Robotics clubs and university labs keep asking us for a small four-wheel-drive mecanum chassis that is ready to drive, so their students can start on code for driving forwards, sideways and turning on the spot. I'd like us to make one, battery and electronics included, about 2,000 a year. It runs indoors on level, hard, dry floors. It should carry 10 kg on top, still do 1 m/s with that load, and work hard for 45 minutes on a charge. It has to fit a storage bay 280 x 280 mm and 110 mm high, weigh less than 2 kg, and keep 15 mm clear of the floor underneath so it doesn't catch on cables.

Our lessons use the Arduino Nano, so that has to plug in (two rows of 15 pins, 2.54 mm pitch, rows 15.24 mm apart). Students need to read wheel travel to half a millimetre. They also put their own small boards on top, usually with M2.5 screws, and nobody should have to drill. Charging and loading code mustn't need a tool. A broken wheel should come off with a hand tool, without opening the body. If the software hangs or the radio link drops, the motors must lose power within half a second.

Please aim for about €120 a piece to make, tooling spread over three years. We have our own assembly and electronics benches, printers, a mill and a lathe, and the usual suppliers nearby for castings, circuit boards, extrusions, machined parts, mouldings, rubber, sheet metal and stampings.

The designer's answer:

## What 10 kg does to four wheels

I allow 1.9 kg for the chassis. Together that is 11.9 kg, or 117 N: 29 N a wheel. Suspension would cost four moving joints, and the floors are level, so the frame is rigid. On a bad spot one diagonal pair may then carry everything, 58 N a wheel. That is my strength case.

## Wheel size, body and supply

| Choice | Option | Verdict |
|---|---|---|
| Wheel | 80 mm | the lowest point drops from 21 to 13 mm; fails 15 mm |
| | **96 mm** | taken |
| | 120 mm | taller than the 110 mm bay |
| Wheel support | separate axle, two ball bearings | four more shafts and eight bearings against €120 |
| | **gearmotor's own shaft** | taken; see the stress below |
| Body | moulded tub | a large mould for 2,000 a year |
| | two plates on pillars | needs motor brackets, leaves leads exposed |
| | **folded sheet box** | taken |
| Sheet | 3 mm | adds 83,000 mm² x 1.5 mm x 2.68 g/cm³ = 0.33 kg; 2.16 kg in all |
| | **1.5 mm** | taken, except for the lid |
| Battery | two lithium cells, 7.4 V | 0.8 m/s at rated torque; too slow |
| | **three cells, 11.1 V** | taken |

The motors lie crosswise in opposed pairs. Each reaches 55 mm inward from its gearbox face, which leaves 22 mm between the tails for leads. The body is 135 mm wide, with 12.5 mm between wall and wheel. Track is 205 mm and wheelbase 154 mm. Between the front and rear motors the board and the battery fit one behind the other.

## A wheel that stays round across nine rollers

Each wheel has nine rollers at 45°, 19 mm thick in the middle, with their axes at 38.5 mm radius. Halfway between two rollers the tread's end must still carry: 38.5 cos 20° + 14.35 sin 20° + 7.1 x 0.97 = 48.0 mm, the wheel's radius, before the 0.8 mm edge rounding.

A roller turns on a 3 mm steel pin between lugs 44.8 mm apart. Taking 58 N as a point load, 58 x 44.8 / 4 = 650 N mm, or 245 MPa. A 2 mm pin would see 830 MPa.

A pin held in blind seats at both ends cannot be put into a one-piece hub. The hub is split at the middle plane: pins press into the inner half and slide into the outer. At stall a wheel pushes 0.6 / 0.048 / cos 45° = 18 N along a pin. Knocks are harder, so a gusset ties each lug to the drum. I estimate that a lug yields at 160 N along the pin.

Diagonal wheels share a hand, so the upper rollers form an X. This costs left and right moulds for both hub halves.

## Torque, speed and the overhung shaft

The bought gearmotor has a 33 mm motor and 30:1 spur gears: 350 rpm at 12 V, 0.1 N m rated, 0.6 N m at stall.

- **Pull:** 4 x 0.1 / 0.048 = 8.3 N, which gives 11.9 kg 0.7 m/s² before rolling losses.
- **Sideways:** I estimate 0.08 N m a drive with greased pins. Dry pins would need 0.12 N m, above the rating, so silicone-PTFE grease is part of the design.
- **Speed:** at 9.9 V, nearly empty, rated torque leaves about 230 rpm, or 1.16 m/s.
- **Shaft:** the wheel's middle is 30.5 mm beyond the bush. 58 N x 30.5 mm is 1.77 N m. A sideways stall adds 12.5 N x 48 mm = 0.6 N m. On a 6 mm shaft (21 mm³) that is 113 MPa. The shaft turns under this load and is notched by its flat, so the fatigue limit of the maker's steel has still to be checked; wear of the bush needs a test.
- **Travel:** 11 pulses x 30 x 4 edges = 1,320 counts in 302 mm, or 0.23 mm a count.

A screw on the shaft's flat holds a steel coupling, whose hexagon drives the hub. One M4 screw through the trim clamps both hub halves against the coupling's shoulder.

## A lid that is both cover and load deck

The lid rests on two strips above the wall flanges, leaving a 96 mm span. Its 3 mm slots take M2.5 screws, but they weaken it: in 1.5 mm sheet I estimate yielding from 115 N, against the payload's 98 N. A full load would then belong on a plate that reaches both side walls. No such plate is supplied, so the lid is 2.5 mm thick: 115 x (2.5 / 1.5)² = 319 N, for 46 g.

## Stopping, charging and leads

Four drives at about 0.55 A, plus electronics, take 25 W. In 45 minutes that is 18.8 Wh. A 2.2 Ah pack holds 24.4 Wh; 1.5 Ah would hold only 16.7.

The board has four motor bridges that chop at 2.7 A, a resettable fuse for each motor, and sockets for the Nano. From 0.2 s after the last good pulse, a time-out holds the bridges' PWM inputs low, which takes the supply off the motors and shorts them. The main switch and charge socket sit in the rear cap's lower chamfer, the USB socket in the front one.

Each motor has one six-wire lead for power and encoder, plugged at both ends. No cable crosses a turning joint. Two snap-in saddles hold the end caps' leads midway between the encoder magnets. The USB lead runs 2 mm below the top of the wall flanges, the pack's leads 2.35 and 4.75 mm. With its 2 mm nut, an M2.5 screw through a lid lying there could cut them and short the pack. So a guard of 1 mm FR4 lies on the flanges, and the strips hold the lid 5 mm above it; together they weigh 97 g. The longest safe screw is 2.5 + 5 = 7.5 mm longer than what it clamps on top of the lid; lid and nut need 4.5 mm. A longer one meets the guard before the lid closes.

## Processes at 2,000 a year

| Pieces | Material | Process and what it asks |
|---|---|---|
| Floor plate, lid and its strips, side walls, end caps, battery strap | aluminium 5052-H32, anodised | laser, and brake where folded; some holes in walls and caps drilled after folding; 1.5 mm inside radii; no form tools |
| Hub halves, trim | ABS | injection moulding; draft; pin seats open along the axle so the halves leave their moulds |
| Roller cores, 72,000 a year | PA6 | injection moulding; slides form the bore |
| Roller treads | TPE | moulded over the core |
| Couplings | free-cutting steel 11SMnPb30, nickel | turned, milled, drilled, tapped |
| Battery pads and buffers | foam | die cut |
| Driver board | FR4 | etched and assembled |
| Lead guard | FR4 | routed from 1 mm board without copper |

The two side walls are alike, and so are the two end caps. Gearmotors, pack, Nano, switch, connectors, pins, saddles and fasteners are bought.

## Assembly and service

1. Build the wheels: pins, greased rollers, outer half, washer, trim, five screws.
2. Fit the motors to the side walls, and the board to the floor plate; glue the strips under the lid.
3. Join walls and floor; add saddles, battery and strap.
4. Fit the caps and plug in the leads.
5. Fit couplings, then wheels, then the lead guard and the lid with two screws.

A wheel comes off with a 3 mm key. With the wheel off, five more screws free its rollers.

## Check against the brief

| Target | Verdict |
|---|---|
| Ready to drive | open: radio receiver and charger aren't in the model yet; the buyer must name the radio link |
| 10 kg on top | to be tested: sideways torque, bush wear and the lid; shaft fatigue to be worked out |
| 1 m/s loaded | met by calculation, 1.16 m/s nearly empty, with greased pins |
| 45 minutes | met at 25 W, using 77% of the pack |
| 280 x 280 x 110 mm | met, 250 x 250 x 96 mm |
| Under 2 kg | not shown yet; the pieces add up to 1.87 kg, and leads, the radio receiver and the driver board's components must fit in the other 0.13 kg |
| 15 mm clearance | met, 21 mm under the saddles' tips |
| Travel to 0.5 mm | 0.23 mm a count; to be tested with the gears' backlash and with the Nano counting four encoders. 0.5 mm is 0.6° of wheel: with more backlash, the encoder must move to the output shaft |
| Nano plugs in | met, two 15-pin sockets, 2.54 mm pitch, 15.24 mm apart |
| M2.5 boards without drilling | to be tested on the boards in use; nuts need the lid off, and a screw may end 5 mm below it at most |
| Charging and loading code without tools | no tool needed; to be tested with the plugs, as the sockets point down at 45° with 43 mm to the floor along the plug |
| Wheel off with a hand tool | met, one M4 screw from outside; the socket's grip after many changes is to be tested |
| Motors off in 0.5 s | 0.2 s by design; to be tested |
| €120 | not costed; served by laser-cut sheet, shared walls and caps, and no separate axles. Pieces, assembly and tooling over 6,000 chassis must be priced before release |

Trade-offs I accept: no suspension; no seals against dust or water; and hard, level floors only. Still open: there is no mechanical brake, so it coasts once the main switch is off. Either a relay must then short the motors, or the buyer must say that coasting will do. After a hang or a lost link, though, 11.9 kg must not roll on at 1 m/s among students: instead of putting the bridges to sleep, the time-out shorts the motors through them, which brakes the wheels. At stall torque that is 4 x 0.6 / 0.048 / 11.9 = 4.2 m/s², enough to slide a loose load off, so loads must be tied down through the lid's slots. The stopping distance is to be tested, also with a tall load, which could tip the chassis: at 4.2 m/s² it tips once the common centre of mass is 77 x 9.81 / 4.2 = 180 mm above the floor. The time-out must brake more gently, or a height limit be agreed with the buyer.

design.py (build123d, millimetres) builds the pieces and their assembly, and ends with product, the parts list, where each made piece names the folder of its shop programs. Its other words: bodies: what moves as one, the first standing still; joins: how the copies of a body hold; joints: a tree, each at 0 in the pose drawn; couples: gears, screws, belts and cables; rolls: how it runs on the floor; cables: drawn only; order: each copy with the way it comes from, and how far; show: about six seconds of the product at work; along: threaded on before the wire is fixed; carries: the load of its use; yearly: how many are made in a year; spec: the ratings, loads, sizes and flows of such a product; drives: what moves each axis; tools: tool points with their payload. Part 1 of 2:

FILE: design.py
import functools
from math import copysign, cos, radians, sin, sqrt, tan

from build123d import *


# Layout. +x is the front, +y the left side.
WHEEL_D, WHEEL_W = 96, 45
WHEELBASE, TRACK = 154, 205
AXLE_Z = WHEEL_D / 2

# Body: two side walls between lid and floor plate, closed by two end caps
SHEET, BEND_R = 1.5, 1.5
BODY_W, BODY_H = 135, 45
DECK_L, CHAMFER = 175, 11.5
LID_L, SEAM, LID_CORNER = 144, 0.3, 1
TOP_Z, BOTTOM_Z = AXLE_Z + BODY_H / 2, AXLE_Z - BODY_H / 2
FLOOR_Z = BOTTOM_Z + SHEET
LID_T, GUARD_T, LIFT_W, LIFT = 2.5, 1, 16, 5  # two strips lift the lid off the lead guard, which leaves room for M2.5 nuts and the ends of their screws
GUARD_Z = TOP_Z - SHEET
LID_Z = GUARD_Z + GUARD_T + LIFT
M3_CLEAR, CLINCH_HOLE = 3.4, 4.2
LID_SCREW_X, CAP_SCREW_X, SCREW_Y = 60, 80, 60
SLOT_W = 3
LID_SLOTS_ALONG = [  # y, from x, to x
    (34, 7.5, 23), (28, 7.5, 23), (13.5, 12, 29), (7.5, 10.5, 34.5), (0.5, 11.5, 23), (-14.5, 7.5, 23), (-20.5, 8.5, 23),
    (-34.5, 7.5, 40), (-34.5, -54, -6), (13, -43.5, -27), (7.5, -52.5, -33), (0.5, -38.5, -27)]
LID_SLOTS_ACROSS = [(48, -48, 36), (4, -48, 43.5), (-40.5, -27.5, -7), (-63, 4.5, 48), (-63, -48, -4.5)]  # x, from y, to y
WINDOW_X, WINDOW, WINDOW_CORNER = -11.5, (19, 35), 4
CAP_HOLE, CAP_TOP_PITCH, CAP_CHAMFER_PITCH = 3.5, 18, 15
CAP_EYE, CAP_EYE_Y = 12, 24
CLUSTER_Y, CLUSTER_EYE, CLUSTER_HOLE, CLUSTER_R = 45.5, 7, 3, 7
WALL_H, FLANGE_W, FLANGE_L, WALL_GAP, RELIEF = BODY_H - 2 * SHEET, 13, 171, 0.3, 0.8
SHELF_W, NOTCH_L, SHELF_CORNER = 19.5, 19, 2  # the upper flange is wider, to carry the lid, and notched over the battery strap
WALL_HOLES = [(-24, 7.5), (0, 3.5), (24, 5.7)]  # x, diameter
WALL_SQUARE, WALL_SQUARE_X = 4, 45.5

# Gearmotor: 33 mm motor on a 37 mm spur gearbox; shaft 6 mm with a flat, six M3 threads on a 31 mm circle
GEARBOX_D, GEARBOX_L, SHAFT_OFFSET, MOTOR_RING = 37, 22, 7, 31
BOSS_D, BOSS_H, BOSS_HOLE = 12, 6, 12.4
SHAFT_D, SHAFT_FLAT, SHAFT_L, FLAT_L = 6, 5.5, 21, 12
SPARE_HOLE_R = 13  # a seventh hole, which this gearbox leaves unused
GEAR_RATIO, CAN_D, CAN_L, ARMATURE_D, ROTOR_SHAFT_D, THREAD_DEPTH = 30, 33, 23, 23, 2, 4.5
ENCODER_D, ENCODER_Z, MAGNET_D, PINION_D = 32, -GEARBOX_L - CAN_L - 2, 14, 7.4
MOTOR_SCREWS, MOTOR_WASHER = (30, 90, 270, 330), 0.5  # which of the six threads are used; a screw may enter the gearbox by 3
MOTOR_X, MOTOR_Y = WHEELBASE / 2 - SHAFT_OFFSET, BODY_W / 2 - SHEET

# Roller: a barrel whose outline lies on the wheel's circle
ROLLERS, ROLLER_ANGLE, ROLLER_D, TREAD_L, TREAD_END_D, TREAD_EDGE = 9, 45, 19, 40.6, 14.2, 0.8
ROLLER_R = (WHEEL_D - ROLLER_D) / 2
PARTING_W, PARTING_H = 0.3, 0.04  # the mould's seam round the barrel's middle
COLLAR_D, COLLAR_L, CORE_L, SHOULDER_D, SHOULDER_H = 10.8, 3, 43.6, 12, 0.4
CORE_D, CORE_BORE, THRUST_D, THRUST_H, END_PLAY = 8, 3.3, 5.2, 0.2, 0.8  # the play leaves the nylon room to swell; bore and thrust faces run in silicone-PTFE grease
PIN_D, PIN_L, PIN_CHAMFER = 3, 51, 0.4

# Hub halves: z runs outward from the wheel's middle plane, x through the first roller
HUB_WALL, DRAFT = 1.8, 1
RECESS_R, RECESS_Z, RIDGE_R, CROWN_SLOPE = 24.6, 19.3, 29.5, 6
DRUM_R = 26.5
RIM_CORNER, FLARE_END, EDGE_BLEND, RIDGE_BLEND = (35, 12), (-3.7, -8.3), 0.7, 2
VALLEY_AT, VALLEY_HEADING, VALLEY_DIP, LUG_FLANK, ROOF_FLANK = (31.5, 24, 15.9), 23, 27, 36, 14
LUG_R, LUG_FACE, LUG_WALL, LUG_ROOT_X = 4.1, CORE_L / 2 + THRUST_H + END_PLAY / 2, 3.7, 30
TIGHT_SEAT, LOOSE_SEAT, SEAT_GAP, SEAT_LEAD = PIN_D - 0.08, PIN_D + 0.12, 0.25, 0.3  # a pin is pressed home in the inner half and slides into the outer
RIB_ANGLE, RIB_W, RIB_DRAFT, RIB_FOOT, RIB_TIP = 32, 2, 0.6, 2, (38, 13.5)  # a gusset from the drum to each lug: 100 N along the pin moves the lug 0.5
OUTER_WEB, INNER_FLOOR, INNER_WEB, POCKET_D, POCKET_WALL, POCKET_TOP = 2.2, 9, 1.8, 12.4, 1.2, 5
HEX_AF, HEX_PLAY, HEX_BOSS_D, PILOT_H = 8, 0.05, 13, 2
CRUSH_D, CRUSH_L, CRUSH_PITCH, CRUSH = 0.8, 4.5, 3, 0.04  # two ribs on each flat of the socket grip the coupling's hexagon
KEY_R, KEY_ANGLE, KEY_D, KEY_H, GATE_R, ROOT_BLEND = 18.5, 36, 4, 7, 24, 0.7
HUB_SCREW_R, WELL_D, WELL_FLOOR, SPOT = 20.3, 6.4, 2.4, 0.6

# Trim with five split spokes
SPOKES, TRIM_R, TRIM_BACK, TRIM_FACE, FRAME_H = 5, 24, 12.5, 19.3, 0.8
TRIM_RING_R, FRAME_R, FRAME_W = 20.7, 23, 2.3
TRIM_WINDOW = [(5, 1.8), (12, 4.4), (20.3, 5.2)]  # radial, half width
FORK = [(12.4, 1.4), (19.9, 5.6)]  # radial, half width
TRIM_EYE, TRIM_BOSS_D, DISH_R, DISH_Z = 7.8, 10, 11.5, 17.4
GROOVE_R, GROOVE_L, GROOVE_W, STUD_R, STUD_D = 8.2, 5.4, 1.2, 6.3, 1.5
POST_D, POST_PILOT = 6, 2.3
SLEEVE_WALL, SLEEVE_GAP = 1.3, 0.5  # a sleeve behind the eye keeps the wheel screw's washer flat in its pocket

# Coupling between shaft and hub
COUPLING_D, COUPLING_L, GRIP_Z, GRIP_D, GRIP_L = 11, 19, 3.5, 2.5, 4  # the grip screw bears on the shaft's flat; at 0.9 N m it holds three times the stall torque
COUPLING_BORE_L = 12.2  # the shaft's chamfer stops on the bore's end
HEX_L, HEX_CORNER_D, TAP_L = INNER_FLOOR - 0.5, 9, 9
WASHER_Z, WASHER_T = OUTER_WEB - SPOT, 1
SPIGOT_D, CLAMP_GAP = 6.5, 0.3  # the spigot ends short of the washer, so the wheel screw (0.5 N m, 500 N) clamps both hub halves on the shoulder
SPIGOT_END = COUPLING_L + INNER_FLOOR + WASHER_Z - CLAMP_GAP

# Electrics
BOARD_X, BOARD_L, BOARD_W, BOARD_T, BOARD_CORNER, BOARD_HOLE = 24.5, 52, 98, 1.6, 2, 3.2
BOARD_HOLES = [(BOARD_X + a * (BOARD_L / 2 - 4), b * (BOARD_W / 2 - 4)) for a in (-1, 1) for b in (-1, 1)]
STANDOFF_H = 8
BOARD_Z = BOTTOM_Z + STANDOFF_H
BOARD_TOP = BOARD_Z + BOARD_T
MODULE_X, MODULE_ROWS, MODULE_PINS = 22.5, 15.24, 15  # the Nano's footprint
STRIP_W, STRIP_H, PIN_PITCH = 2.5, 8.5, 2.54  # its two socket strips
USB_Y, USB_Z, USB_MOUTH = -23, 6.1, (6.8, 3)  # its mini-B socket
PORT_X, PORT_Y, PORT_PITCH, PORT_H, PORT_PROUD, PORT_DEPTH = 9.3, 44, 2.5, 7, 3, 5  # JST XH at both ends of a motor's lead, and for switch and charge socket
LEAD_X, LEAD_Z = -SHAFT_OFFSET - ENCODER_D / 2, ENCODER_Z - BOARD_T - 2.85
POWER_X, POWER_Y, INLET_PITCH, INLET_H, INLET_PROUD = 5, 28, 5, 8, 8  # XT30
PACK_X, PACK, PAD, PAD_CORNER, PAD_SQUEEZE = -22.5, (34, 75, 27), (16, 60, 3), 3, 1
PACK_Z = FLOOR_Z + PAD[2] - PAD_SQUEEZE
STRAP_W, STRAP_H, STRAP_PLAY, FOOT_L = 16, PACK[2] + 2 * (PAD[2] - PAD_SQUEEZE), PAD[2] - PAD_SQUEEZE, 14
ARM_W, ARM_Y, LIP_H = 10, 20, 13
BUFFER, BUFFER_CORNER, BUFFER_Z = (8, 8, PAD[2]), 1, FLOOR_Z + STRAP_H - 7  # foam between the strap and the pack's sides
STRAP_SCREW_Y = PACK[1] / 2 + STRAP_PLAY + 9
# The caps' lower chamfers take the main switch and the charge socket at the rear, and the USB socket in front
SWITCH_Y, SWITCH_CUT, SWITCH_RIM, SWITCH_DEPTH, SWITCH_PANELS = 7.5, (13.5, 8.5), (15, 10.5, 1.5), 10.5, (0.8, 2)
SWITCH_TABS, TAB_W, TAB_L, ROCKER_TILT = (0, 5), 2.8, 6, 11
JACK_Y, JACK_THREAD, JACK_HOLE, JACK_DEPTH, JACK_TAGS, USB_DEPTH = -8, 8, 8.2, 12, 3, 14
SADDLE_X, SADDLE_HOLE, SADDLE_WINDOW, SADDLE_WALL, SADDLE_DEPTH = 64, 4.8, (6, 31), 1.5, 4  # holds the caps' leads midway between two encoders' magnets
LEAD_HIGH = 64  # where those leads cross the pack and the board
SCREW_L, LID_SCREW_L = 5, 12

BASE = (Align.CENTER, Align.CENTER, Align.MIN)
HANG = (Align.CENTER, Align.CENTER, Align.MAX)
SIDES = (1, -1)


def polar(r, angle):
    return r * cos(radians(angle)), r * sin(radians(angle))


def lean(height, angle=DRAFT):
    return height * tan(radians(angle))


def make_lid():
    with BuildPart() as lid:
        with BuildSketch():
            RectangleRounded(LID_L, BODY_W, LID_CORNER)
            with GridLocations(2 * LID_SCREW_X, 2 * SCREW_Y, 2, 2):
                Circle(M3_CLEAR / 2, mode=Mode.SUBTRACT)
            for y, x0, x1 in LID_SLOTS_ALONG:
                with Locations(((x0 + x1) / 2, y)):
                    SlotOverall(x1 - x0, SLOT_W, mode=Mode.SUBTRACT)
            for x, y0, y1 in LID_SLOTS_ACROSS:
                with Locations((x, (y0 + y1) / 2)):
                    SlotOverall(y1 - y0, SLOT_W, rotation=90, mode=Mode.SUBTRACT)
        extrude(amount=LID_T)
        with BuildSketch() as window:
            with Locations((WINDOW_X, 0)):
                Rectangle(*WINDOW)
            chamfer(window.vertices(), WINDOW_CORNER)
        extrude(amount=LID_T, mode=Mode.SUBTRACT)
    return lid.part


def make_lid_strip():
    """Lies along one edge of the lid, clear of its slots."""
    with BuildPart() as strip:
        with BuildSketch():
            with Locations((0, BODY_W / 2 - SHELF_W)):
                Rectangle(LID_L, LIFT_W, align=(Align.CENTER, Align.MIN))
            with Locations(*[(s * LID_SCREW_X, SCREW_Y) for s in SIDES]):
                Circle(M3_CLEAR / 2, mode=Mode.SUBTRACT)
        extrude(amount=LIFT)
    return strip.part


def make_lead_guard():
    """Keeps screws in the lid's slots off the leads; its window lies under the lid's."""
    with BuildPart() as guard:
        with BuildSketch():
            RectangleRounded(LID_L, BODY_W, LID_CORNER)
            with GridLocations(2 * LID_SCREW_X, 2 * SCREW_Y, 2, 2):
                Circle(M3_CLEAR / 2, mode=Mode.SUBTRACT)
        extrude(amount=GUARD_T)
        with BuildSketch() as window:
            with Locations((WINDOW_X, 0)):
                Rectangle(*WINDOW)
            chamfer(window.vertices(), WINDOW_CORNER)
        extrude(amount=GUARD_T, mode=Mode.SUBTRACT)
    return guard.part


def make_floor_plate():
    with BuildPart() as plate:
        with BuildSketch():
            RectangleRounded(LID_L, BODY_W, LID_CORNER)
            with GridLocations(2 * LID_SCREW_X, 2 * SCREW_Y, 2, 2):
                Circle(M3_CLEAR / 2, mode=Mode.SUBTRACT)
            with Locations(*BOARD_HOLES, *[(PACK_X, s * STRAP_SCREW_Y) for s in SIDES]):
                Circle(CLINCH_HOLE / 2, mode=Mode.SUBTRACT)
            with GridLocations(2 * SADDLE_X, 0, 2, 1):
                Circle(SADDLE_HOLE / 2, mode=Mode.SUBTRACT)
        extrude(amount=SHEET)
    return plate.part


def cap_face_holes():
    """Holes of the cap's upright face: y, z, diameter."""
    eyes = [(s * y, 0, d) for s in SIDES for y, d in ((CAP_EYE_Y, CAP_EYE), (CLUSTER_Y, CLUSTER_EYE))]
    return eyes + [(s * CLUSTER_Y + u, v, CLUSTER_HOLE) for s in SIDES for u, v in (polar(CLUSTER_R, a) for a in range(0, 360, 90))]


def cap_chamfer(up):
    """The outer face of a cap's upper (1) or lower (-1) chamfer; x runs across the body."""
    return Plane((DECK_L / 2 + CHAMFER / 2, 0, up * (BODY_H - CHAMFER) / 2), x_dir=(0, up, 0), z_dir=(1, 0, up))


def chamfer_holes(up):
    """The row of nine holes; below, the middle three give way to the switch and the sockets."""
    return [CAP_CHAMFER_PITCH * k for k in range(-4, 5) if up > 0 or abs(k) > 1]


def make_end_cap():
    """About the body's middle. The lower chamfer and strip repeat the upper ones"""
    x0, x1, x2, z = LID_L / 2 + SEAM, DECK_L / 2, DECK_L / 2 + CHAMFER, BODY_H / 2
    k = lean(SHEET, 22.5)
    outer = [(x1, z), (x2, z - CHAMFER), (x2, CHAMFER - z), (x1, -z)]
    inner = [(x1 - k, SHEET - z), (x2 - SHEET, CHAMFER - z + k), (x2 - SHEET, z - CHAMFER - k), (x1 - k, z - SHEET)]
    with BuildPart() as cap:
        with BuildSketch(Plane.XZ) as section:
            Polygon((x0, z), *outer, (x0, -z), (x0, SHEET - z), *inner, (x0, z - SHEET), align=None)
            for corners, r in ((outer, BEND_R + SHEET), (inner, BEND_R)):
                fillet([section.vertices().sort_by_distance((u, v, 0))[0] for u, v in corners], r)
        extrude(amount=BODY_W / 2, both=True)
        with Locations((CAP_SCREW_X, 0, 0)):
            with GridLocations(0, 2 * SCREW_Y, 1, 2):
                Hole(M3_CLEAR / 2, BODY_H)
            with GridLocations(0, CAP_TOP_PITCH, 1, 5):
                Hole(CAP_HOLE / 2, BODY_H)
        for up in SIDES:
            with Locations(cap_chamfer(up)), Locations(*[(u, 0) for u in chamfer_holes(up)]):
                Hole(CAP_HOLE / 2, 2 * SHEET)
        with BuildSketch(cap_chamfer(-1)):
            with Locations((SWITCH_Y, 0)):
                Rectangle(*SWITCH_CUT)
            with Locations((JACK_Y, 0)):
                Circle(JACK_HOLE / 2)
        extrude(amount=-SHEET, mode=Mode.SUBTRACT)
        for y, v, d in cap_face_holes():
            with Locations(Plane.YZ.offset(x2)), Locations((y, v)):
                Hole(d / 2, 2 * SHEET)
    return cap.part


def wall_end():
    """The upper half of a side wall's end, which follows the inside of the cap: x, z."""
    z = WALL_H / 2 - SHEET - BEND_R - RELIEF
    end = DECK_L / 2 + CHAMFER - SHEET - WALL_GAP
    slant = DECK_L / 2 + BODY_H / 2 - (SHEET + WALL_GAP) * sqrt(2)
    return [(end, slant - end), (slant - z, z), (FLANGE_L / 2, z)]


def motor_holes():
    """Screw holes for both gearboxes of a side wall: x, z."""
    ring = [polar(MOTOR_RING / 2, a) for a in range(30, 390, 60)] + [(-SPARE_HOLE_R, 0)]
    return [(s * (MOTOR_X + u), v) for s in SIDES for u, v in ring]


def shelf():
    """What the upper flange has more than the lower one, from y = 0 on."""
    depth = SHELF_W - FLANGE_W
    with BuildSketch() as strip:
        Rectangle(FLANGE_L, depth, align=(Align.CENTER, Align.MIN))
        with Locations(*[(s * PACK_X, depth / 2) for s in SIDES]):
            Rectangle(NOTCH_L, depth, mode=Mode.SUBTRACT)
        fillet(strip.vertices().group_by(Axis.Y)[-1], SHELF_CORNER)
    return strip.sketch


def make_side_wall():
    """A channel; its outer face lies on y = 0 and its flanges point to +y."""
    upper = wall_end()
    right = [(x, -z) for x, z in upper[::-1]] + upper
    with BuildPart() as wall:
        with BuildSketch(Plane.YZ) as channel:
            with Locations((FLANGE_W / 2, 0)):
                Rectangle(FLANGE_W, WALL_H)
            fillet(channel.vertices().group_by(Axis.X)[0], BEND_R + SHEET)
            with Locations((SHEET + FLANGE_W, 0)):
                RectangleRounded(2 * FLANGE_W, WALL_H - 2 * SHEET, BEND_R, mode=Mode.SUBTRACT)
        extrude(amount=FLANGE_L / 2, both=True)
        with BuildSketch(Plane.XY.offset(WALL_H / 2)), Locations((0, FLANGE_W)):
            add(shelf())
        extrude(amount=-SHEET)
        with BuildSketch(Plane.XZ):
            Polygon(*right, *[(-x, -z) for x, z in right], align=None)
        extrude(amount=-SHEET)
        with BuildSketch(Plane.XZ):
            for x, d in WALL_HOLES + [(s * WHEELBASE / 2, BOSS_HOLE) for s in SIDES]:
                with Locations((x, 0)):
                    Circle(d / 2)
            with Locations(*motor_holes()):
                Circle(M3_CLEAR / 2)
            with GridLocations(2 * WALL_SQUARE_X, 0, 2, 1):
                Rectangle(WALL_SQUARE, WALL_SQUARE)
        extrude(amount=-SHEET, mode=Mode.SUBTRACT)
        with Locations(*[(s * x, BODY_W / 2 - SCREW_Y) for s in SIDES for x in (LID_SCREW_X, CAP_SCREW_X)]):
            Hole(CLINCH_HOLE / 2, WALL_H)  # for self-clinching nuts M3
    return wall.part


def make_roller_core():
    end, neck, bore = CORE_L / 2, CORE_L / 2 - COLLAR_L, CORE_BORE / 2
    step, face = TREAD_L / 2 + SHOULDER_H, end + THRUST_H
    half = [(CORE_D / 2, neck), (SHOULDER_D / 2, neck), (SHOULDER_D / 2, step), (COLLAR_D / 2, step), (COLLAR_D / 2, end), (THRUST_D / 2, end), (THRUST_D / 2, face),
            (bore + THRUST_H, face), (bore, end)]
    with BuildPart() as core:
        with BuildSketch(Plane.XZ):
            Polygon(*half, *[(r, -z) for r, z in half[::-1]], align=None)
        revolve(axis=Axis.Z)
    return core.part


def make_roller_tread():
    end, neck = TREAD_L / 2, CORE_L / 2 - COLLAR_L
    inside = [(TREAD_END_D / 2, end), (SHOULDER_D / 2, end), (SHOULDER_D / 2, neck), (CORE_D / 2, neck)]
    with BuildPart() as tread:
        with BuildSketch(Plane.XZ) as section:
            with BuildLine():
                ThreePointArc((TREAD_END_D / 2, -end), (ROLLER_D / 2 - PARTING_H, 0), inside[0])
                Polyline(*inside, *[(r, -z) for r, z in inside[::-1]])
            make_face()
            fillet(section.vertices().group_by(Axis.X)[-1], TREAD_EDGE)
            Polygon((ROLLER_D / 2, 0), *[(ROLLER_D / 2 - 2 * PARTING_H, s * PARTING_W / 2) for s in SIDES], align=None)
        revolve(axis=Axis.Z)
    return tread.part


# A roller's frame: z along its pin, x radial, y toward the hub's inner side
ROLLER_PLANE = Plane((ROLLER_R, 0, 0), x_dir=(1, 0, 0), z_dir=(0, *polar(1, ROLLER_ANGLE)))


def round_hub(shape):
    return [Rot(0, 0, 360 / ROLLERS * k) * shape for k in range(ROLLERS)]


def notch(wall):
    """The V between a lug's back and the roof over the next roller; both flanks are lowered by the wall."""
    run, rise = polar(1, VALLEY_DIP)
    plane = Plane(VALLEY_AT, x_dir=(*polar(1, VALLEY_HEADING + 90), 0), z_dir=(*polar(run, VALLEY_HEADING), -rise))
    a, b = tan(radians(LUG_FLANK)), tan(radians(ROOF_FLANK))
    low_a, low_b = wall / cos(radians(LUG_FLANK)), wall / cos(radians(ROOF_FLANK))
    u, left, right = (low_b - low_a) / (a + b), -17, 16
    with BuildPart() as wedge:
        with BuildSketch(plane.offset(-17.5)):
            Polygon((left, -a * left - low_a), (u, b * u - low_b), (right, b * right - low_b), (right, 16), (left, 16), align=None)
        extrude(amount=38)
    return wedge.part


@functools.cache
def crown(wall=0.0):
    """All that lies under the hub's faceted face; with a wall, the room under the flange."""
    top, reach = WHEEL_W / 2 - wall, WHEEL_D / 2
    edge = (DRUM_R, top - (RIDGE_R - DRUM_R) * 0.8) if wall else (RECESS_R, RECESS_Z)
    foot = (DRUM_R - lean(edge[1]), 0) if wall else (RECESS_R, 0)
    with BuildPart() as body:
        with BuildSketch(Plane.XZ) as section:
            Polygon(foot, (reach, 0), (reach, top - lean(reach - RIDGE_R, CROWN_SLOPE)), (RIDGE_R, top), edge, align=None)
            fillet(section.vertices().sort_by(Axis.Y)[-1], RIDGE_BLEND)
        revolve(axis=Axis.Z)
        add(round_hub(notch(wall)), mode=Mode.SUBTRACT)
    return body.part


def lug():
    """A round-nosed ear, square to the pin."""
    valley, nose = ROLLER_PLANE.to_local_coords(Vector(VALLEY_AT)), polar(LUG_R, 80)
    with BuildPart() as ear:
        with BuildSketch(ROLLER_PLANE.offset(LUG_FACE)):
            with BuildLine():
                tip = ThreePointArc(polar(LUG_R, -60), (LUG_R, 0), nose)
                flare = TangentArc(tip @ 0, FLARE_END, tangent=-(tip % 0))
                Polyline(flare @ 1, (LUG_ROOT_X - ROLLER_R, FLARE_END[1]), (valley.X, valley.Y), nose)
            make_face()
        extrude(amount=2 * LUG_WALL)
    return ear.part


def pin_seat(tight):
    """Takes the pin's end one diameter deep. The ground presses the pin into its closed sides. Toward the other half a wall along the axle
    lies against the pin's chamfer, so that the halves close and leave their moulds along the axle."""
    r, gap = (TIGHT_SEAT / 2, 0) if tight else (LOOSE_SEAT / 2, SEAT_GAP)
    y, z = polar(PIN_L / 2 + gap, ROLLER_ANGLE)
    wall_y, _ = polar(PIN_L / 2 + PIN_D / 2 - PIN_CHAMFER + 0.6 * gap, ROLLER_ANGLE)
    with BuildPart() as seat:
        with BuildSketch(ROLLER_PLANE.offset(PIN_L / 2 + gap)) as end:
            Circle(r)
        extrude(amount=-2 * PIN_D)
        extrude(end.sketch, amount=3 * PIN_D, dir=(0, 0, -1))
        with BuildSketch(Plane.YZ.offset(ROLLER_R)):
            Polygon((y, z), (y - PIN_D, z - PIN_D), (y, z - 2 * PIN_D), align=None)
        extrude(amount=r, both=True)
        with BuildSketch(ROLLER_PLANE.offset(LUG_FACE - SEAT_LEAD)):
            SlotCenterPoint((0, 0.4 * PIN_D), (0, 0), 2 * r + 4 * SEAT_LEAD)
        extrude(amount=2 * SEAT_LEAD + 0.1, taper=45)
        split(bisect_by=Plane((0, wall_y, z - PIN_D / 2), z_dir=(0, -1, -lean(1))))
    return seat.part


def gusset():
    """Ties a lug to the drum, under the valley behind it."""
    tip_r, tip_z = RIB_TIP
    with BuildPart() as rib:
        with BuildSketch(Plane.XY.offset(WHEEL_W / 2)), PolarLocations((RECESS_R + 1 + tip_r) / 2, 1, RIB_ANGLE):
            Rectangle(tip_r - RECESS_R - 1, RIB_W)
        extrude(amount=RIB_FOOT - WHEEL_W / 2, taper=RIB_DRAFT)
        run, rise = tip_r - DRUM_R, tip_z - RIB_FOOT
        split(bisect_by=Plane((*polar(tip_r, RIB_ANGLE), tip_z), z_dir=(*polar(-rise, RIB_ANGLE), run)))
    return rib.part


@functools.cache
def flange():
    """The faceted flange with its nine lugs, on a drum that reaches the middle plane. The creases between its facets stay sharp"""
    corner, valley = Vector(RIM_CORNER), Vector(VALLEY_AT)
    along_rim = (corner.rotate(Axis.Z, 360 / ROLLERS) - Vector(VALLEY_AT[:2])).normalized()
    under_lug = Vector(VALLEY_AT[:2]) - along_rim * 5.5
    with BuildPart() as part:
        with BuildSketch():
            Polygon(*[p.rotate(Axis.Z, 360 / ROLLERS * k) for k in range(ROLLERS) for p in (corner, under_lug)], align=None)
        extrude(amount=WHEEL_W / 2)
        add(crown(HUB_WALL), mode=Mode.SUBTRACT)
        add(round_hub(lug()) + round_hub(gusset()))
        add(crown(), mode=Mode.INTERSECT)
        for spot in (valley + along_rim * 2 + (0, 0, 1), valley + (3, -0.7, 0)):  # on the roof's rim, then on the lug's
            fillet([part.edges().sort_by_distance(spot.rotate(Axis.Z, 360 / ROLLERS * k))[0] for k in range(ROLLERS)], EDGE_BLEND)
    return part.part


def make_outer_hub_right():
    r = RECESS_R - lean(RECESS_Z, DRAFT / 2)
    pilot, pocket, eye = HEX_BOSS_D / 2 + 0.05, POCKET_D / 2, SPIGOT_D / 2 + 0.2
    with BuildPart() as hub:
        add(flange())
        add(round_hub(pin_seat(tight=False)), mode=Mode.SUBTRACT)
        with BuildSketch(Plane.XZ) as web:  # web, pilot ring, and the pocket for the wheel screw's washer
            Polygon((eye, 0), (pilot, 0), (pilot, 0.4 - PILOT_H), (pilot + 0.4, -PILOT_H), (pilot + 1.6, -PILOT_H), (pilot + 1.7, 0), (RECESS_R, 0),
                    (RECESS_R, RECESS_Z), (r, OUTER_WEB), (pocket + POCKET_WALL + 0.2, OUTER_WEB), (pocket + POCKET_WALL + 0.1, POCKET_TOP), (pocket + 0.4, POCKET_TOP),
                    (pocket, WASHER_Z), (eye, WASHER_Z), align=None)
            fillet(web.vertices().filter_by_position(Axis.Y, OUTER_WEB - 0.1, OUTER_WEB + 0.1), ROOT_BLEND)
        revolve(axis=Axis.Z)
        with Locations((0, 0, OUTER_WEB)), PolarLocations(HUB_SCREW_R, SPOKES):
            CounterBoreHole(M3_CLEAR / 2, POST_D / 2 + 0.15, SPOT, OUTER_WEB)
        with Locations((GATE_R, 0)):  # room for the other half's gate mark
            Cone(1.8, 1.6, SPOT, align=BASE, mode=Mode.SUBTRACT)
        with Locations(polar(KEY_R, KEY_ANGLE)):  # the peg lines the halves up before the pins meet their seats
            Cone(KEY_D / 2 - 0.12, KEY_D / 2 - 0.03, KEY_H, align=HANG)
        chamfer(hub.edges().group_by(Axis.Z)[0], 0.6)
    return hub.part


def make_outer_hub_left():
    with BuildPart() as hub:
        add(mirror(make_outer_hub_right(), Plane.XZ, mode=Mode.PRIVATE))
    return hub.part


def make_inner_hub_right():
    r, under = RECESS_R - lean(RECESS_Z - INNER_FLOOR), INNER_FLOOR - INNER_WEB
    with BuildPart() as hub:
        add(flange())
        add(round_hub(pin_seat(tight=True)), mode=Mode.SUBTRACT)
        with BuildSketch(Plane.XZ) as web:  # web and centre boss
            Polygon((0, 0), (HEX_BOSS_D / 2 - 0.05, 0), (HEX_BOSS_D / 2 + 0.07, under), (r - 0.3, under), (r - 0.15, 0), (RECESS_R, 0),
                    (RECESS_R, RECESS_Z), (r, INNER_FLOOR), (0, INNER_FLOOR), align=None)
            fillet(web.vertices().filter_by_position(Axis.Y, under - 0.1, INNER_FLOOR + 0.1).sort_by(Axis.X)[1:], ROOT_BLEND)
        revolve(axis=Axis.Z)
        with BuildSketch(Plane.XY.offset(under)):
            with PolarLocations(HUB_SCREW_R + 0.5, SPOKES):
                SlotOverall(WELL_D + 4.6, WELL_D + 3.6)
            with Locations(polar(KEY_R, -KEY_ANGLE)):
                Circle(KEY_D / 2 + 1.8)
        extrude(amount=-under, taper=DRAFT)
        with BuildSketch(Plane.XY.offset(INNER_FLOOR)):
            with PolarLocations(HUB_SCREW_R, SPOKES):
                Circle(WELL_D / 2)
        extrude(amount=WELL_FLOOR - INNER_FLOOR, taper=DRAFT, mode=Mode.SUBTRACT)
        with PolarLocations(HUB_SCREW_R, SPOKES):
            Hole(M3_CLEAR / 2, WELL_FLOOR)
        with Locations(polar(KEY_R, -KEY_ANGLE)):
            Cone(KEY_D / 2 + 0.03, KEY_D / 2 + 0.03 + lean(INNER_FLOOR), INNER_FLOOR, align=BASE, mode=Mode.SUBTRACT)
        with BuildSketch(Plane.XY.offset(INNER_FLOOR)):  # hexagon socket for the coupling, 8 across flats
            RegularPolygon(HEX_AF / 2 + 0.12, 6, major_radius=False)
        extrude(amount=-INNER_FLOOR, taper=DRAFT / 2, mode=Mode.SUBTRACT)
        with PolarLocations((HEX_AF - HEX_PLAY + CRUSH_D) / 2 - CRUSH, 6, 30), GridLocations(0, CRUSH_PITCH, 1, 2):
            Cylinder(CRUSH_D / 2, CRUSH_L, align=BASE)
            with Locations((0, 0, CRUSH_L)):
                Cone(CRUSH_D / 2, CRUSH_D / 8, 1, align=BASE)
    return hub.part


def make_inner_hub_left():
    with BuildPart() as hub:
        add(mirror(make_inner_hub_right(), Plane.XZ, mode=Mode.PRIVATE))
    return hub.part


def petal(side, r):
    """An outline about +x: up one side, round an arc of radius r, and back."""
    *rest, (_, w) = side
    corner = (sqrt(r * r - w * w), w)
    with BuildSketch() as outline:
        with BuildLine():
            Polyline(corner, *rest[::-1], *[(x, -y) for x, y in rest], (corner[0], -w))
            ThreePointArc((corner[0], -w), (r, 0), corner)
        make_face()
    return outline.sketch


def make_trim():
    top, between = TRIM_FACE + FRAME_H, 180 / SPOKES
    eye, boss = TRIM_EYE / 2, TRIM_BOSS_D / 2
    with BuildPart() as trim:
        with BuildSketch(Plane.XZ):
            Polygon((eye, TRIM_FACE), (eye - 0.12, TRIM_BACK), (TRIM_R, TRIM_BACK), (TRIM_R - lean(top - TRIM_BACK), top),
                    (DISH_R, top), (boss + 0.1, DISH_Z), (boss - 0.3, TRIM_FACE), align=None)
        revolve(axis=Axis.Z)
        with BuildSketch() as frame:
            add(petal([(x, y + FRAME_W) for x, y in TRIM_WINDOW[1:]], FRAME_R))
            fillet(frame.vertices().group_by(Axis.X)[-1], FRAME_W)
        with BuildSketch(Plane.XY.offset(TRIM_FACE)):  # the ring lies lower than the five window frames
            Circle(TRIM_R + 1)
            Circle(TRIM_RING_R - 2, mode=Mode.SUBTRACT)
            with PolarLocations(0, SPOKES, between):
                add(frame.sketch_local, mode=Mode.SUBTRACT)
        extrude(amount=FRAME_H, mode=Mode.SUBTRACT)
        with BuildSketch(Plane.XY.offset(top)):
            with PolarLocations(0, SPOKES, between):
                add(petal(TRIM_WINDOW, TRIM_RING_R + 0.3))
        extrude(amount=TRIM_BACK - top, taper=3, mode=Mode.SUBTRACT)
        with BuildSketch(Plane.XY.offset(top)):
            with PolarLocations(0, SPOKES):
                add(petal(FORK, TRIM_RING_R))
        extrude(amount=TRIM_BACK + 2 - top, taper=3, mode=Mode.SUBTRACT)
        with BuildSketch(Plane.XY.offset(top)):
            with PolarLocations(GROOVE_R, SPOKES):
                SlotOverall(GROOVE_L, GROOVE_W)
        extrude(amount=DISH_Z - 1.4 - top, taper=DRAFT, mode=Mode.SUBTRACT)
        with BuildSketch(Plane.XY.offset(TRIM_BACK)):  # ledge with five dummy wheel nuts
            Circle(STUD_R + 1.1)
            Circle(boss - 0.5, mode=Mode.SUBTRACT)
        extrude(amount=3)
        with Locations((0, 0, TRIM_BACK + 3)), PolarLocations(STUD_R, SPOKES, between):
            Cone(STUD_D / 2, STUD_D / 2 - 0.15, 2.2, align=BASE)
        with BuildSketch(Plane.XZ):
            end = WASHER_Z + WASHER_T + SLEEVE_GAP
            Polygon((eye - 0.12, TRIM_BACK), (eye, end), (eye + SLEEVE_WALL - 0.2, end), (eye + SLEEVE_WALL, TRIM_BACK), align=None)
        revolve(axis=Axis.Z)
        with Locations((0, 0, OUTER_WEB - SPOT)), PolarLocations(HUB_SCREW_R, SPOKES):  # posts for the hub screws
            h = TRIM_BACK - OUTER_WEB + SPOT
            Cone(POST_D / 2, POST_D / 2 + lean(h), h, align=BASE)
            Cone(POST_PILOT / 2 + 0.05, POST_PILOT / 2 - 0.05, h, align=BASE, mode=Mode.SUBTRACT)
    return trim.part


def make_coupling():
    """Bored for a 6 mm shaft with a flat toward +y; hexagon and M4 thread for the wheel."""
    r, bore, tip, step, spigot, end = COUPLING_D / 2, SHAFT_D / 2, HEX_CORNER_D / 2, COUPLING_L + HEX_L, SPIGOT_D / 2, SPIGOT_END
    with BuildPart() as coupling:
        with BuildSketch(Plane.XZ):
            Polygon((bore + 0.3, 0), (r - 0.4, 0), (r, 0.4), (r, COUPLING_L), (tip, COUPLING_L), (tip, step - 0.7), (tip - 0.7, step),
                    (spigot, step), (spigot, end - 0.3), (spigot - 0.3, end), (2, end), (2, end - TAP_L), (1.65, end - TAP_L), (1.65, COUPLING_BORE_L + 1.25),
                    (bore - 0.1, COUPLING_BORE_L + 0.5), (bore - 0.1, COUPLING_BORE_L), (bore, COUPLING_BORE_L), (bore, 0.3), align=None)
        revolve(axis=Axis.Z)
        with BuildSketch(Plane.XY.offset(COUPLING_L)):
            Circle(r)
            RegularPolygon((HEX_AF - HEX_PLAY) / 2, 6, major_radius=False, mode=Mode.SUBTRACT)
        extrude(amount=HEX_L, mode=Mode.SUBTRACT)
        with BuildSketch(Plane.XZ), Locations((0, GRIP_Z)):
            Circle(GRIP_D / 2)
        extrude(amount=-r, mode=Mode.SUBTRACT)
    return coupling.part


def make_battery_strap():
    """A hat over the pack's length, with two arms that hold its sides"""
    leg, lip, top = PACK[1] / 2 + STRAP_PLAY, PACK[0] / 2 + STRAP_PLAY, STRAP_H + SHEET
    toe = leg + FOOT_L
    with BuildPart() as strap:
        with BuildSketch(Plane.YZ) as hat:
            half = [(leg + SHEET, top), (leg + SHEET, SHEET), (toe, SHEET), (toe, 0), (leg, 0), (leg, STRAP_H)]
            Polygon(*half, *[(-y, z) for y, z in half[::-1]], align=None)
            for corners, r in (((half[0], half[4]), BEND_R + SHEET), ((half[1], half[5]), BEND_R)):
                fillet([hat.vertices().sort_by_distance((s * y, z, 0))[0] for y, z in corners for s in SIDES], r)
        extrude(amount=STRAP_W / 2, both=True)
        with BuildSketch(*[Plane.XZ.offset(s * ARM_Y) for s in SIDES]):
            with Locations((0, top - LIP_H)):
                RectangleRounded(2 * (lip + SHEET), 2 * LIP_H, BEND_R + SHEET)
                RectangleRounded(2 * lip, 2 * (LIP_H - SHEET), BEND_R, mode=Mode.SUBTRACT)
                Rectangle(4 * lip, LIP_H, align=(Align.CENTER, Align.MAX), mode=Mode.SUBTRACT)
        extrude(amount=ARM_W / 2, both=True)
        with GridLocations(0, 2 * STRAP_SCREW_Y, 1, 2):
            Hole(M3_CLEAR / 2, SHEET)
    return strap.part


def make_battery_pad():
    with BuildPart() as pad:
        with BuildSketch():
            RectangleRounded(PAD[0], PAD[1], PAD_CORNER)
        extrude(amount=PAD[2])
    return pad.part


def make_battery_buffer():
    with BuildPart() as buffer:
        with BuildSketch():
            RectangleRounded(BUFFER[0], BUFFER[1], BUFFER_CORNER)
        extrude(amount=BUFFER[2])
    return buffer.part


def make_driver_board():
    with BuildPart() as board:
        with BuildSketch():
            with Locations((BOARD_X, 0)):
                RectangleRounded(BOARD_L, BOARD_W, BOARD_CORNER)
            with Locations(*BOARD_HOLES):
                Circle(BOARD_HOLE / 2, mode=Mode.SUBTRACT)
            with Locations((POWER_X, POWER_Y)), GridLocations(0, INLET_PITCH, 1, 2):  # XT30 pins
                Circle(0.9, mode=Mode.SUBTRACT)
        extrude(amount=BOARD_T)
    return board.part


# The bought gearmotor: the gearbox's face lies on z = 0, the output shaft on the z axis, the motor's axis at -x
MOTOR_AXIS = (-SHAFT_OFFSET, 0)
MOTOR_THREADS = [(x - SHAFT_OFFSET, y) for x, y in (polar(MOTOR_RING / 2, a) for a in range(30, 390, 60))]


def make_gearbox():
    with BuildPart() as gearbox:
        with Locations(MOTOR_AXIS):
            Cylinder(GEARBOX_D / 2, GEARBOX_L, align=HANG)
        chamfer(gearbox.edges().filter_by(GeomType.CIRCLE), 0.5)
        Cylinder(BOSS_D / 2, BOSS_H, align=BASE)  # holds the output bush
        with Locations((0, 0, BOSS_H)):
            Hole(SHAFT_D / 2 + 0.02, BOSS_H + GEARBOX_L - 2.9)
        with Locations((0, 0, -4)):
            Cylinder(4.6, 1.2, mode=Mode.SUBTRACT)  # room for the shaft's retaining collar
        with Locations((*MOTOR_AXIS, -GEARBOX_L)):
            Cylinder(PINION_D / 2 + 0.4, 7, align=BASE, mode=Mode.SUBTRACT)
        with Locations(*MOTOR_THREADS):
            Hole(1.5, THREAD_DEPTH)
    return gearbox.part


def make_output_shaft():
    with BuildPart() as shaft:
        with Locations((0, 0, SHAFT_L)):
            Cylinder(SHAFT_D / 2 - 0.015, SHAFT_L + GEARBOX_L - 3, align=HANG)
        chamfer(shaft.edges().group_by(Axis.Z)[-1], 0.4)
        with Locations((0, 0, -4)):
            Cylinder(4.5, 1)
        with Locations((0, SHAFT_FLAT - SHAFT_D / 2, SHAFT_L)):
            Box(SHAFT_D, 1, FLAT_L, align=(Align.CENTER, Align.MIN, Align.MAX), mode=Mode.SUBTRACT)
    return shaft.part


def make_motor_stator():
    """Can, magnets and both bushes, about the motor's own axis."""
    front, back, r, bush, bore = -GEARBOX_L, -GEARBOX_L - CAN_L, CAN_D / 2, ROTOR_SHAFT_D / 2 + 0.03, ARMATURE_D / 2 + 0.4
    with BuildPart() as stator:
        with BuildSketch(Plane.XZ):
            Polygon((bush, front), (r, front), (r, back + 1), (r - 1, back), (4, back), (4, ENCODER_Z), (bush, ENCODER_Z), (bush, back + 2), (r - 1, back + 2),
                    (r - 1, back + 7), (bore, back + 7), (bore, front - 3), (r - 1, front - 3), (r - 1, front - 1.5), (bush, front - 1.5), align=None)
        revolve(axis=Axis.Z)
    return stator.part


def make_motor_rotor():
    """Pinion, armature, commutator and the encoder's magnet on one shaft."""
    front, back = -GEARBOX_L, -GEARBOX_L - CAN_L
    with BuildPart() as rotor:
        for d, z0, z1 in ((ROTOR_SHAFT_D, ENCODER_Z - 8, front + 6), (PINION_D, front + 1, front + 6), (5, back + 2.1, front - 1.6),
                          (ARMATURE_D, back + 8, front - 4), (MAGNET_D, ENCODER_Z - 7, ENCODER_Z - 3.7)):
            with Locations((0, 0, z0)):
                Cylinder(d / 2, z1 - z0, align=BASE)
        with BuildSketch(Plane.XY.offset(back + 8)), PolarLocations(ARMATURE_D / 2 - 2, 3):
            Rectangle(6, 2)
        extrude(amount=CAN_L - 12, mode=Mode.SUBTRACT)
    return rotor.part


def make_encoder():
    """Round board with two Hall sensors and a side-entry JST XH socket."""
    with BuildPart() as encoder:
        with Locations((0, 0, ENCODER_Z)):
            Cylinder(ENCODER_D / 2, BOARD_T, align=HANG)
            Hole(2, BOARD_T)
        with Locations((0, 0, ENCODER_Z - BOARD_T)), PolarLocations(5.5, 2, -45, 180):
            Box(3, 4, 1.5, align=HANG)
        with Locations((LEAD_X + SHAFT_OFFSET, 0, LEAD_Z)):
            Box(PORT_H, XH_TONGUE[0] + 1.7, XH_TONGUE[1] + 1.7, align=(Align.MIN, Align.CENTER, Align.CENTER))
            Box(2 * PORT_DEPTH + 0.4, *XH_TONGUE, mode=Mode.SUBTRACT)
    return encoder.part


def plug(length, width, depth, proud, poles, pitch, wire):
    """A crimp housing whose tongue enters its socket to depth; z = 0 is the socket's mouth, and a rib keys it."""
    with BuildPart() as housing:
        Box(length, width + PLUG_GRIP, depth, align=HANG)
        chamfer(housing.edges().group_by(Axis.Z)[0], 0.3)
        Box(length + 1.4, width + 0.6, proud, align=BASE)
        with Locations((0, width / 2, proud)):
            Box(length / 2, 0.7, proud, align=(Align.CENTER, Align.MIN, Align.MAX))
        with Locations((0, 0, proud)), GridLocations(pitch, 0, poles, 1):
            Hole(wire / 2 + 0.15, 1.5)
    return housing.part


def socket(length, width, height, depth):
    """An upright shrouded header round a plug's tongue of length x width."""
    with BuildPart() as shroud:
        Box(length + 1.7, width + 1.7, height, align=BASE)
        with Locations((0, 0, height)):
            Box(length, width, depth + 0.2, align=HANG, mode=Mode.SUBTRACT)
            with Locations((0, width / 2, 0)):
                Box(length / 3, 2, depth / 2, align=HANG, mode=Mode.SUBTRACT)
    return shroud.part


SIGNAL_WIRE, POWER_WIRE, USB_CABLE, PLUG_GRIP = 1.3, 2.1, 3, 0.04
XH_TONGUE, XH4_TONGUE, XT_TONGUE = (5 * PORT_PITCH + 3.2, 4), (3 * PORT_PITCH + 3.2, 4), (8.6, 3.6)
USB_PLUG = (11, 9, 8)


def make_motor_plug():
    return plug(*XH_TONGUE, PORT_DEPTH, PORT_PROUD, 6, PORT_PITCH, SIGNAL_WIRE)


def make_encoder_plug():
    return plug(*XH_TONGUE, PORT_DEPTH, PORT_PROUD, 6, PORT_PITCH, SIGNAL_WIRE)


def make_motor_socket():
    return socket(*XH_TONGUE, PORT_H, PORT_DEPTH)


def make_switch_plug():
    return plug(*XH4_TONGUE, PORT_DEPTH, PORT_PROUD, 4, PORT_PITCH, SIGNAL_WIRE)


def make_switch_socket():
    return socket(*XH4_TONGUE, PORT_H, PORT_DEPTH)


def make_battery_plug():
    return plug(*XT_TONGUE, 6, INLET_PROUD, 2, INLET_PITCH, POWER_WIRE)


def make_battery_socket():
    return socket(*XT_TONGUE, INLET_H, 6)


def make_module_socket():
    with BuildPart() as strip:
        Box(STRIP_W, MODULE_PINS * PIN_PITCH, STRIP_H, align=BASE)
        with Locations((0, 0, STRIP_H)), GridLocations(0, PIN_PITCH, 1, MODULE_PINS):
            Box(0.6, 0.6, 6.5, align=HANG, mode=Mode.SUBTRACT)
    return strip.part


def make_controller_module():
    """Arduino Nano on its two pin strips, the USB socket toward -y. A short lead brings that socket out to the front cap."""
    with BuildPart() as module:
        with GridLocations(MODULE_ROWS, 0, 2, 1):
            Box(STRIP_W, MODULE_PINS * PIN_PITCH, 2.5, align=BASE)
        with GridLocations(MODULE_ROWS, PIN_PITCH, 2, MODULE_PINS):
            Box(0.64, 0.64, 6, align=HANG)
        with Locations((0, 0, 2.5)):
            Box(17.8, 43.2, BOARD_T, align=BASE)
        with Locations((0, 0, 2.5 + BOARD_T)):
            with GridLocations(MODULE_ROWS, PIN_PITCH, 2, MODULE_PINS):
                Box(0.7, 0.7, 1, align=BASE)
            with Locations((0, -4)):
                Box(7, 7, 1, rotation=(0, 0, 45), align=BASE)
            with Locations((0, 6)):
                Box(6, 3.5, 2, align=BASE)
        with Locations((0, USB_Y, USB_Z)):
            Box(USB_MOUTH[0] + 0.8, 9, USB_MOUTH[1] + 1, align=(Align.CENTER, Align.MIN, Align.CENTER))
            Box(USB_MOUTH[0], 11, USB_MOUTH[1], mode=Mode.SUBTRACT)
    return module.part


def make_usb_plug():
    """Angled mini-B plug; y = 0 is the socket's mouth, and the lead leaves upward."""
    with BuildPart() as body:
        with Locations((0, -1, 0)):
            Box(*USB_PLUG, align=(Align.CENTER, Align.MAX, Align.CENTER))
            fillet(body.edges().filter_by(Axis.Y), 1.5)
            Box(USB_MOUTH[0], 6.3, USB_MOUTH[1] + PLUG_GRIP, align=(Align.CENTER, Align.MIN, Align.CENTER))
        with Locations((0, -1 - USB_PLUG[1] / 2, USB_PLUG[2] / 2)):
            Hole(USB_CABLE / 2 + 0.15, 1.5)
    return body.part


def make_battery_pack():
    with BuildPart() as pack:
        Box(*PACK, align=BASE)
        fillet(pack.edges(), 3)
    return pack.part

def make_switch_housing():
    """Snap-in rocker switch; its rim seats on z = 0."""
    length, width = SWITCH_CUT
    thinnest, thickest = SWITCH_PANELS
    with BuildPart() as housing:
        Box(*SWITCH_RIM, align=BASE)
        fillet(housing.edges().filter_by(Axis.Z), 1)
        chamfer(housing.faces().sort_by(Axis.Z)[-1].edges(), 0.5)
        Box(length - 0.3, width - 0.3, SWITCH_DEPTH, align=HANG)
        with BuildSketch(Plane.XZ):  # the wedges' slopes take every panel thickness
            end = length / 2 - 0.2
            Polygon((end, -thinnest), (end + 0.75, -thickest - 0.4), (end, -SWITCH_DEPTH * 0.65), align=None)
            mirror(about=Plane.YZ)
        extrude(amount=width * 0.22, both=True)
        with Locations((0, 0, -4)):
            Box(length - 2.3, width - 1.7, 8, align=BASE, mode=Mode.SUBTRACT)
        with Locations((0, 0, SWITCH_RIM[2] / 2)):
            Cylinder(0.65, width - 0.8, rotation=(90, 0, 0), mode=Mode.SUBTRACT)
        with Locations(*[(x, 0, -SWITCH_DEPTH) for x in SWITCH_TABS]):
            Box(0.8, TAB_W, TAB_L, align=HANG)
            with Locations((0, 0, -0.6 * TAB_L)):
                Cylinder(0.4, 2, rotation=(0, 90, 0), mode=Mode.SUBTRACT)
    return housing.part


def make_switch_rocker():
    r, low = SWITCH_CUT[0] / 2 - 1.3, SWITCH_RIM[2] / 2 + 0.3
    on, off = (Plane(Location((s * 0.55 * r, 0, low + lean(0.55 * r, ROCKER_TILT)), (0, -s * ROCKER_TILT, 0))) for s in SIDES)
    with BuildPart() as level:
        with BuildSketch(Plane.XZ):
            Circle(r)
            Polygon((0, low), (r, low + lean(r, ROCKER_TILT)), (r, -2), (-r, -2), (-r, low + lean(r, ROCKER_TILT)), align=None, mode=Mode.INTERSECT)
        extrude(amount=SWITCH_CUT[1] / 2 - 1, both=True)
        Cylinder(0.6, SWITCH_CUT[1] - 0.9, rotation=(90, 0, 0))
        with BuildSketch(on):
            Rectangle(0.4 * r, 0.6)
        extrude(amount=-0.2, mode=Mode.SUBTRACT)
        with BuildSketch(off):
            Circle(0.2 * r)
            Circle(0.2 * r - 0.5, mode=Mode.SUBTRACT)
        extrude(amount=-0.2, mode=Mode.SUBTRACT)
    with BuildPart() as rocker, Locations(Location((0, 0, SWITCH_RIM[2] / 2), (0, -ROCKER_TILT, 0))):
        add(level.part)
    return rocker.part


def make_usb_socket():
    """It snaps into the same cut-out as the switch; its rim seats on z = 0."""
    length, width = SWITCH_CUT
    with BuildPart() as port:
        Box(*SWITCH_RIM, align=BASE)
        fillet(port.edges().filter_by(Axis.Z), 1)
        Box(length - 0.3, width - 0.3, USB_DEPTH, align=HANG)
        with BuildSketch(Plane.XZ):
            end = length / 2 - 0.2
            Polygon((end, -SHEET), (end + 0.7, -SHEET - 0.2), (end, -USB_DEPTH / 2), align=None)
            mirror(about=Plane.YZ)
        extrude(amount=2, both=True)
        with BuildSketch(Plane.XY.offset(SWITCH_RIM[2])):
            SlotOverall(8.34, 2.56)  # USB Type-C mouth
            Rectangle(6.69, 0.7, mode=Mode.SUBTRACT)
        extrude(amount=-6.2, mode=Mode.SUBTRACT)
    return port.part


def make_charge_socket():
    """Panel socket for a 5.5 x 2.1 barrel plug; its flange seats on z = 0."""
    with BuildPart() as jack:
        with BuildSketch(Plane.XZ):
            Polygon((0, 0), (1, 0), (1, -7.5), (2.85, -7.5), (2.85, 1.5), (4.5, 1.5), (5, 1), (5, 0), (JACK_THREAD / 2, 0), (JACK_THREAD / 2, -7), (3.5, -7.5),
                    (3.5, -JACK_DEPTH), (0, -JACK_DEPTH), align=None)
        revolve(axis=Axis.Z)
        with Locations((0, 0, -JACK_DEPTH)), GridLocations(0, JACK_TAGS, 1, 2):
            Box(2, 0.4, 4, align=HANG)
    return jack.part


def make_panel_nut():
    with BuildPart() as nut:
        with BuildSketch():
            RegularPolygon(5, 6, major_radius=False)
            Circle(JACK_THREAD / 2, mode=Mode.SUBTRACT)
        extrude(amount=2)
    return nut.part


def make_wire_saddle():
    """Its foot seats on z = 0, and its arrowhead snaps through the sheet. Leads are pushed in from above, past two lips."""
    side, foot, barb, tip = SADDLE_WINDOW[0] / 2, 2 * SADDLE_WALL, SADDLE_HOLE / 2 + 0.4, -SHEET - 4.5
    top, catch = foot + SADDLE_WINDOW[1], -SHEET - 0.05
    with BuildPart() as saddle:
        with BuildSketch(Plane.YZ):
            half = [(side + SADDLE_WALL, 0), (side + SADDLE_WALL, top + 1), (side, top + 1), (0.3, top - 1), (0.3, top - 2), (side, top), (side, foot)]
            Polygon(*half, *[(-y, z) for y, z in half[::-1]], align=None)
        extrude(amount=SADDLE_DEPTH / 2, both=True)
        Cylinder(SADDLE_HOLE / 2 - 0.1, SHEET - 0.3, align=HANG)
        with BuildSketch(Plane.YZ):
            half = [(0.7, 0), (0.7, tip + 1.2), (barb - 0.7, catch), (barb, catch), (0.9, tip)]
            Polygon(*half, *[(-y, z) for y, z in half[::-1]], align=None)
        extrude(amount=1, both=True)
    return saddle.part


def screw(d, length, head_d, head_h, edge, socket_af=0.0):
    """The head bears on z = 0; it has a hexagon socket, or else a cross recess."""
    with BuildPart() as part:
        Cylinder(head_d / 2, head_h, align=BASE)
        fillet(part.edges().group_by(Axis.Z)[-1], edge)
        Cylinder(d / 2, length, align=HANG)
        chamfer(part.edges().group_by(Axis.Z)[0], 0.35)
        with BuildSketch(Plane.XY.offset(head_h)):
            if socket_af:
                RegularPolygon(socket_af / 2, 6, major_radius=False)
            else:
                Rectangle(3.2, 0.8)
                Rectangle(0.8, 3.2)
        extrude(amount=-max(0.55 * head_h, 0.9), mode=Mode.SUBTRACT)
    return part.part


def make_body_screw():
    return screw(3, SCREW_L, 6, 1.1, 0.4)


def make_lid_screw():
    return screw(3, LID_SCREW_L, 6, 1.1, 0.4)


def make_motor_screw():
    plain = Pos(0, 0, MOTOR_WASHER) * screw(3, SCREW_L, 5.6, 1.2, 0.9)
    with BuildPart() as washered:
        Cylinder(3, MOTOR_WASHER, align=BASE)
        add(plain)
    return washered.part


def make_hub_screw():
    return screw(2.9, 13, 5.5, 2.4, 1.2)


def make_wheel_screw():
    return screw(4, 8, 7, 4, 0.4, 3)


def make_grip_screw():
    return screw(GRIP_D, GRIP_L, 4.5, 2.5, 0.25, 2)


def ring(outer, bore, height):
    with BuildPart() as part:
        Cylinder(outer / 2, height, align=BASE)
        Hole(bore / 2, height)
    return part.part


def make_wheel_washer():
    return ring(12, 4.3, WASHER_T)


def make_standoff():
    return ring(CLINCH_HOLE, 3, STANDOFF_H)


def make_clinch_nut():
    with BuildPart() as nut:
        Cylinder(3.15, 1.5, align=BASE)
        Cylinder(CLINCH_HOLE / 2, 0.9, align=HANG)
        Hole(1.5, 2)
    return nut.part


def make_roller_pin():
    with BuildPart() as pin:
        Cylinder(PIN_D / 2, PIN_L, align=BASE)
        chamfer(pin.edges().filter_by(GeomType.CIRCLE), PIN_CHAMFER)
    return pin.part


# Each wheel: its end (+1 front), its side (+1 left) and how far it stands turned. Diagonal wheels have one hand, so the upper rollers form an X.
WHEELS = {"front left": (1, 1, -92), "front right": (1, -1, 178), "rear left": (-1, 1, -83), "rear right": (-1, -1, 169)}
FLIP = Rot(180, 0, 0)


def hand(name):
    return WHEELS[name][0] * WHEELS[name][1]


def axle(name, y, turn):
    end, side, _ = WHEELS[name]
    return Location((end * WHEELBASE / 2, side * y, AXLE_Z), (-90 * side, 0, 0)) * Rot(0, 0, turn)


def at(place, *point):
    return list((place * Pos(*point)).position)


def way(place, *direction):
    return list((place * Pos(*direction)).position - place.position)


wheel_at = {n: axle(n, TRACK / 2, turn) for n, (_, _, turn) in WHEELS.items()}
shaft_at = {n: axle(n, MOTOR_Y, turn) for n, (_, _, turn) in WHEELS.items()}
motor_at = {n: axle(n, MOTOR_Y, 90 - 90 * end) for n, (end, _, _) in WHEELS.items()}
stator_at = {n: place * Pos(*MOTOR_AXIS) for n, place in motor_at.items()}
coupling_at = {n: place * Pos(0, 0, -INNER_FLOOR - COUPLING_L) for n, place in wheel_at.items()}
rollers_at = {n: [place * Rot(0, 0, 360 / ROLLERS * k) * Location((ROLLER_R, 0, 0), (hand(n) * (ROLLER_ANGLE - 90), 0, 0)) for k in range(ROLLERS)]
              for n, place in wheel_at.items()}
lead_at = {n: place * Location((LEAD_X, 0, LEAD_Z), (0, -90, 0)) * Rot(0, 0, 90) for n, place in motor_at.items()}
port_at = {n: Location((BOARD_X + end * PORT_X, side * PORT_Y, BOARD_TOP), (0, 0, 90 - 90 * side)) for n, (end, side, _) in WHEELS.items()}
walls_at = [Rot(0, 0, turn) * Pos(0, -BODY_W / 2, AXLE_Z) for turn in (180, 0)]
buffers_at = [Location((PACK_X, s * (PACK[1] / 2 + STRAP_PLAY), BUFFER_Z), (90 * s, 0, 0)) for s in SIDES] + [
    Location((PACK_X + s * (PACK[0] / 2 + STRAP_PLAY), y, BUFFER_Z), (0, -90 * s, 0)) for s in SIDES for y in (ARM_Y, -ARM_Y)]
inlet_at, loop_at = (Location((POWER_X, s * POWER_Y, BOARD_TOP), (0, 0, 90)) for s in SIDES)
caps_at = [Location((0, 0, AXLE_Z), (0, 0, turn)) for turn in (0, 180)]
usb_at, switch_at, jack_at = (caps_at[k] * cap_chamfer(-1).location * Location((y, 0, 0), (0, 0, turn))
                              for k, y, turn in ((0, SWITCH_Y, 0), (1, SWITCH_Y, 180), (1, JACK_Y, 0)))
module_at = Pos(MODULE_X, 0, BOARD_TOP + STRIP_H)
usb_plug_at = module_at * Pos(0, USB_Y, USB_Z)
lid_screws = [(-LID_SCREW_X, SCREW_Y), (LID_SCREW_X, -SCREW_Y)]
cap_screws = [(e * CAP_SCREW_X, s * SCREW_Y) for e in SIDES for s in SIDES]
floor_screws = [(e * LID_SCREW_X, s * SCREW_Y) for e in SIDES for s in SIDES]
wall_nuts = [wall * Location((e * x, BODY_W / 2 - SCREW_Y, up * (WALL_H / 2 - SHEET)), (90 + 90 * up, 0, 0))
             for wall in walls_at for up in SIDES for e in SIDES for x in (LID_SCREW_X, CAP_SCREW_X)]

if __name__ == "__main__":
    side_wall, end_cap, body_screw, clinch_nut, standoff = make_side_wall(), make_end_cap(), make_body_screw(), make_clinch_nut(), make_standoff()
    gearbox, stator, rotor, encoder, shaft = make_gearbox(), make_motor_stator(), make_motor_rotor(), make_encoder(), make_output_shaft()
    coupling, grip_screw, wheel_screw, washer, hub_screw = make_coupling(), make_grip_screw(), make_wheel_screw(), make_wheel_washer(), make_hub_screw()
    outer_right, outer_left, inner_right, inner_left = make_outer_hub_right(), make_outer_hub_left(), make_inner_hub_right(), make_inner_hub_left()
    trim, core, tread, pin = make_trim(), make_roller_core(), make_roller_tread(), make_roller_pin()
    encoder_plug, motor_plug, motor_socket, motor_screw = make_encoder_plug(), make_motor_plug(), make_motor_socket(), make_motor_screw()
    assembly = Compound(children=[
        Pos(0, 0, BOTTOM_Z) * make_floor_plate(),  # Floor plate-1
        Pos(0, 0, LID_Z) * make_lid(),  # Lid-1
        *[Rot(0, 0, turn) * Pos(0, 0, LID_Z - LIFT) * make_lid_strip() for turn in (0, 180)],  # Lid strip
        Pos(0, 0, GUARD_Z) * make_lead_guard(),  # Lead guard-1
        *[place * side_wall for place in walls_at],  # Side wall
        *[place * end_cap for place in caps_at],  # End cap
        *[place * clinch_nut for place in wall_nuts],  # Clinch nut
        *[Pos(PACK_X, s * STRAP_SCREW_Y, BOTTOM_Z) * FLIP * clinch_nut for s in SIDES],  # Clinch nut
        *[Pos(x, y, BOTTOM_Z) * standoff for x, y in BOARD_HOLES],  # Standoff
        *[Pos(x, y, BOTTOM_Z) * FLIP * body_screw for x, y in floor_screws + cap_screws],  # Body screw
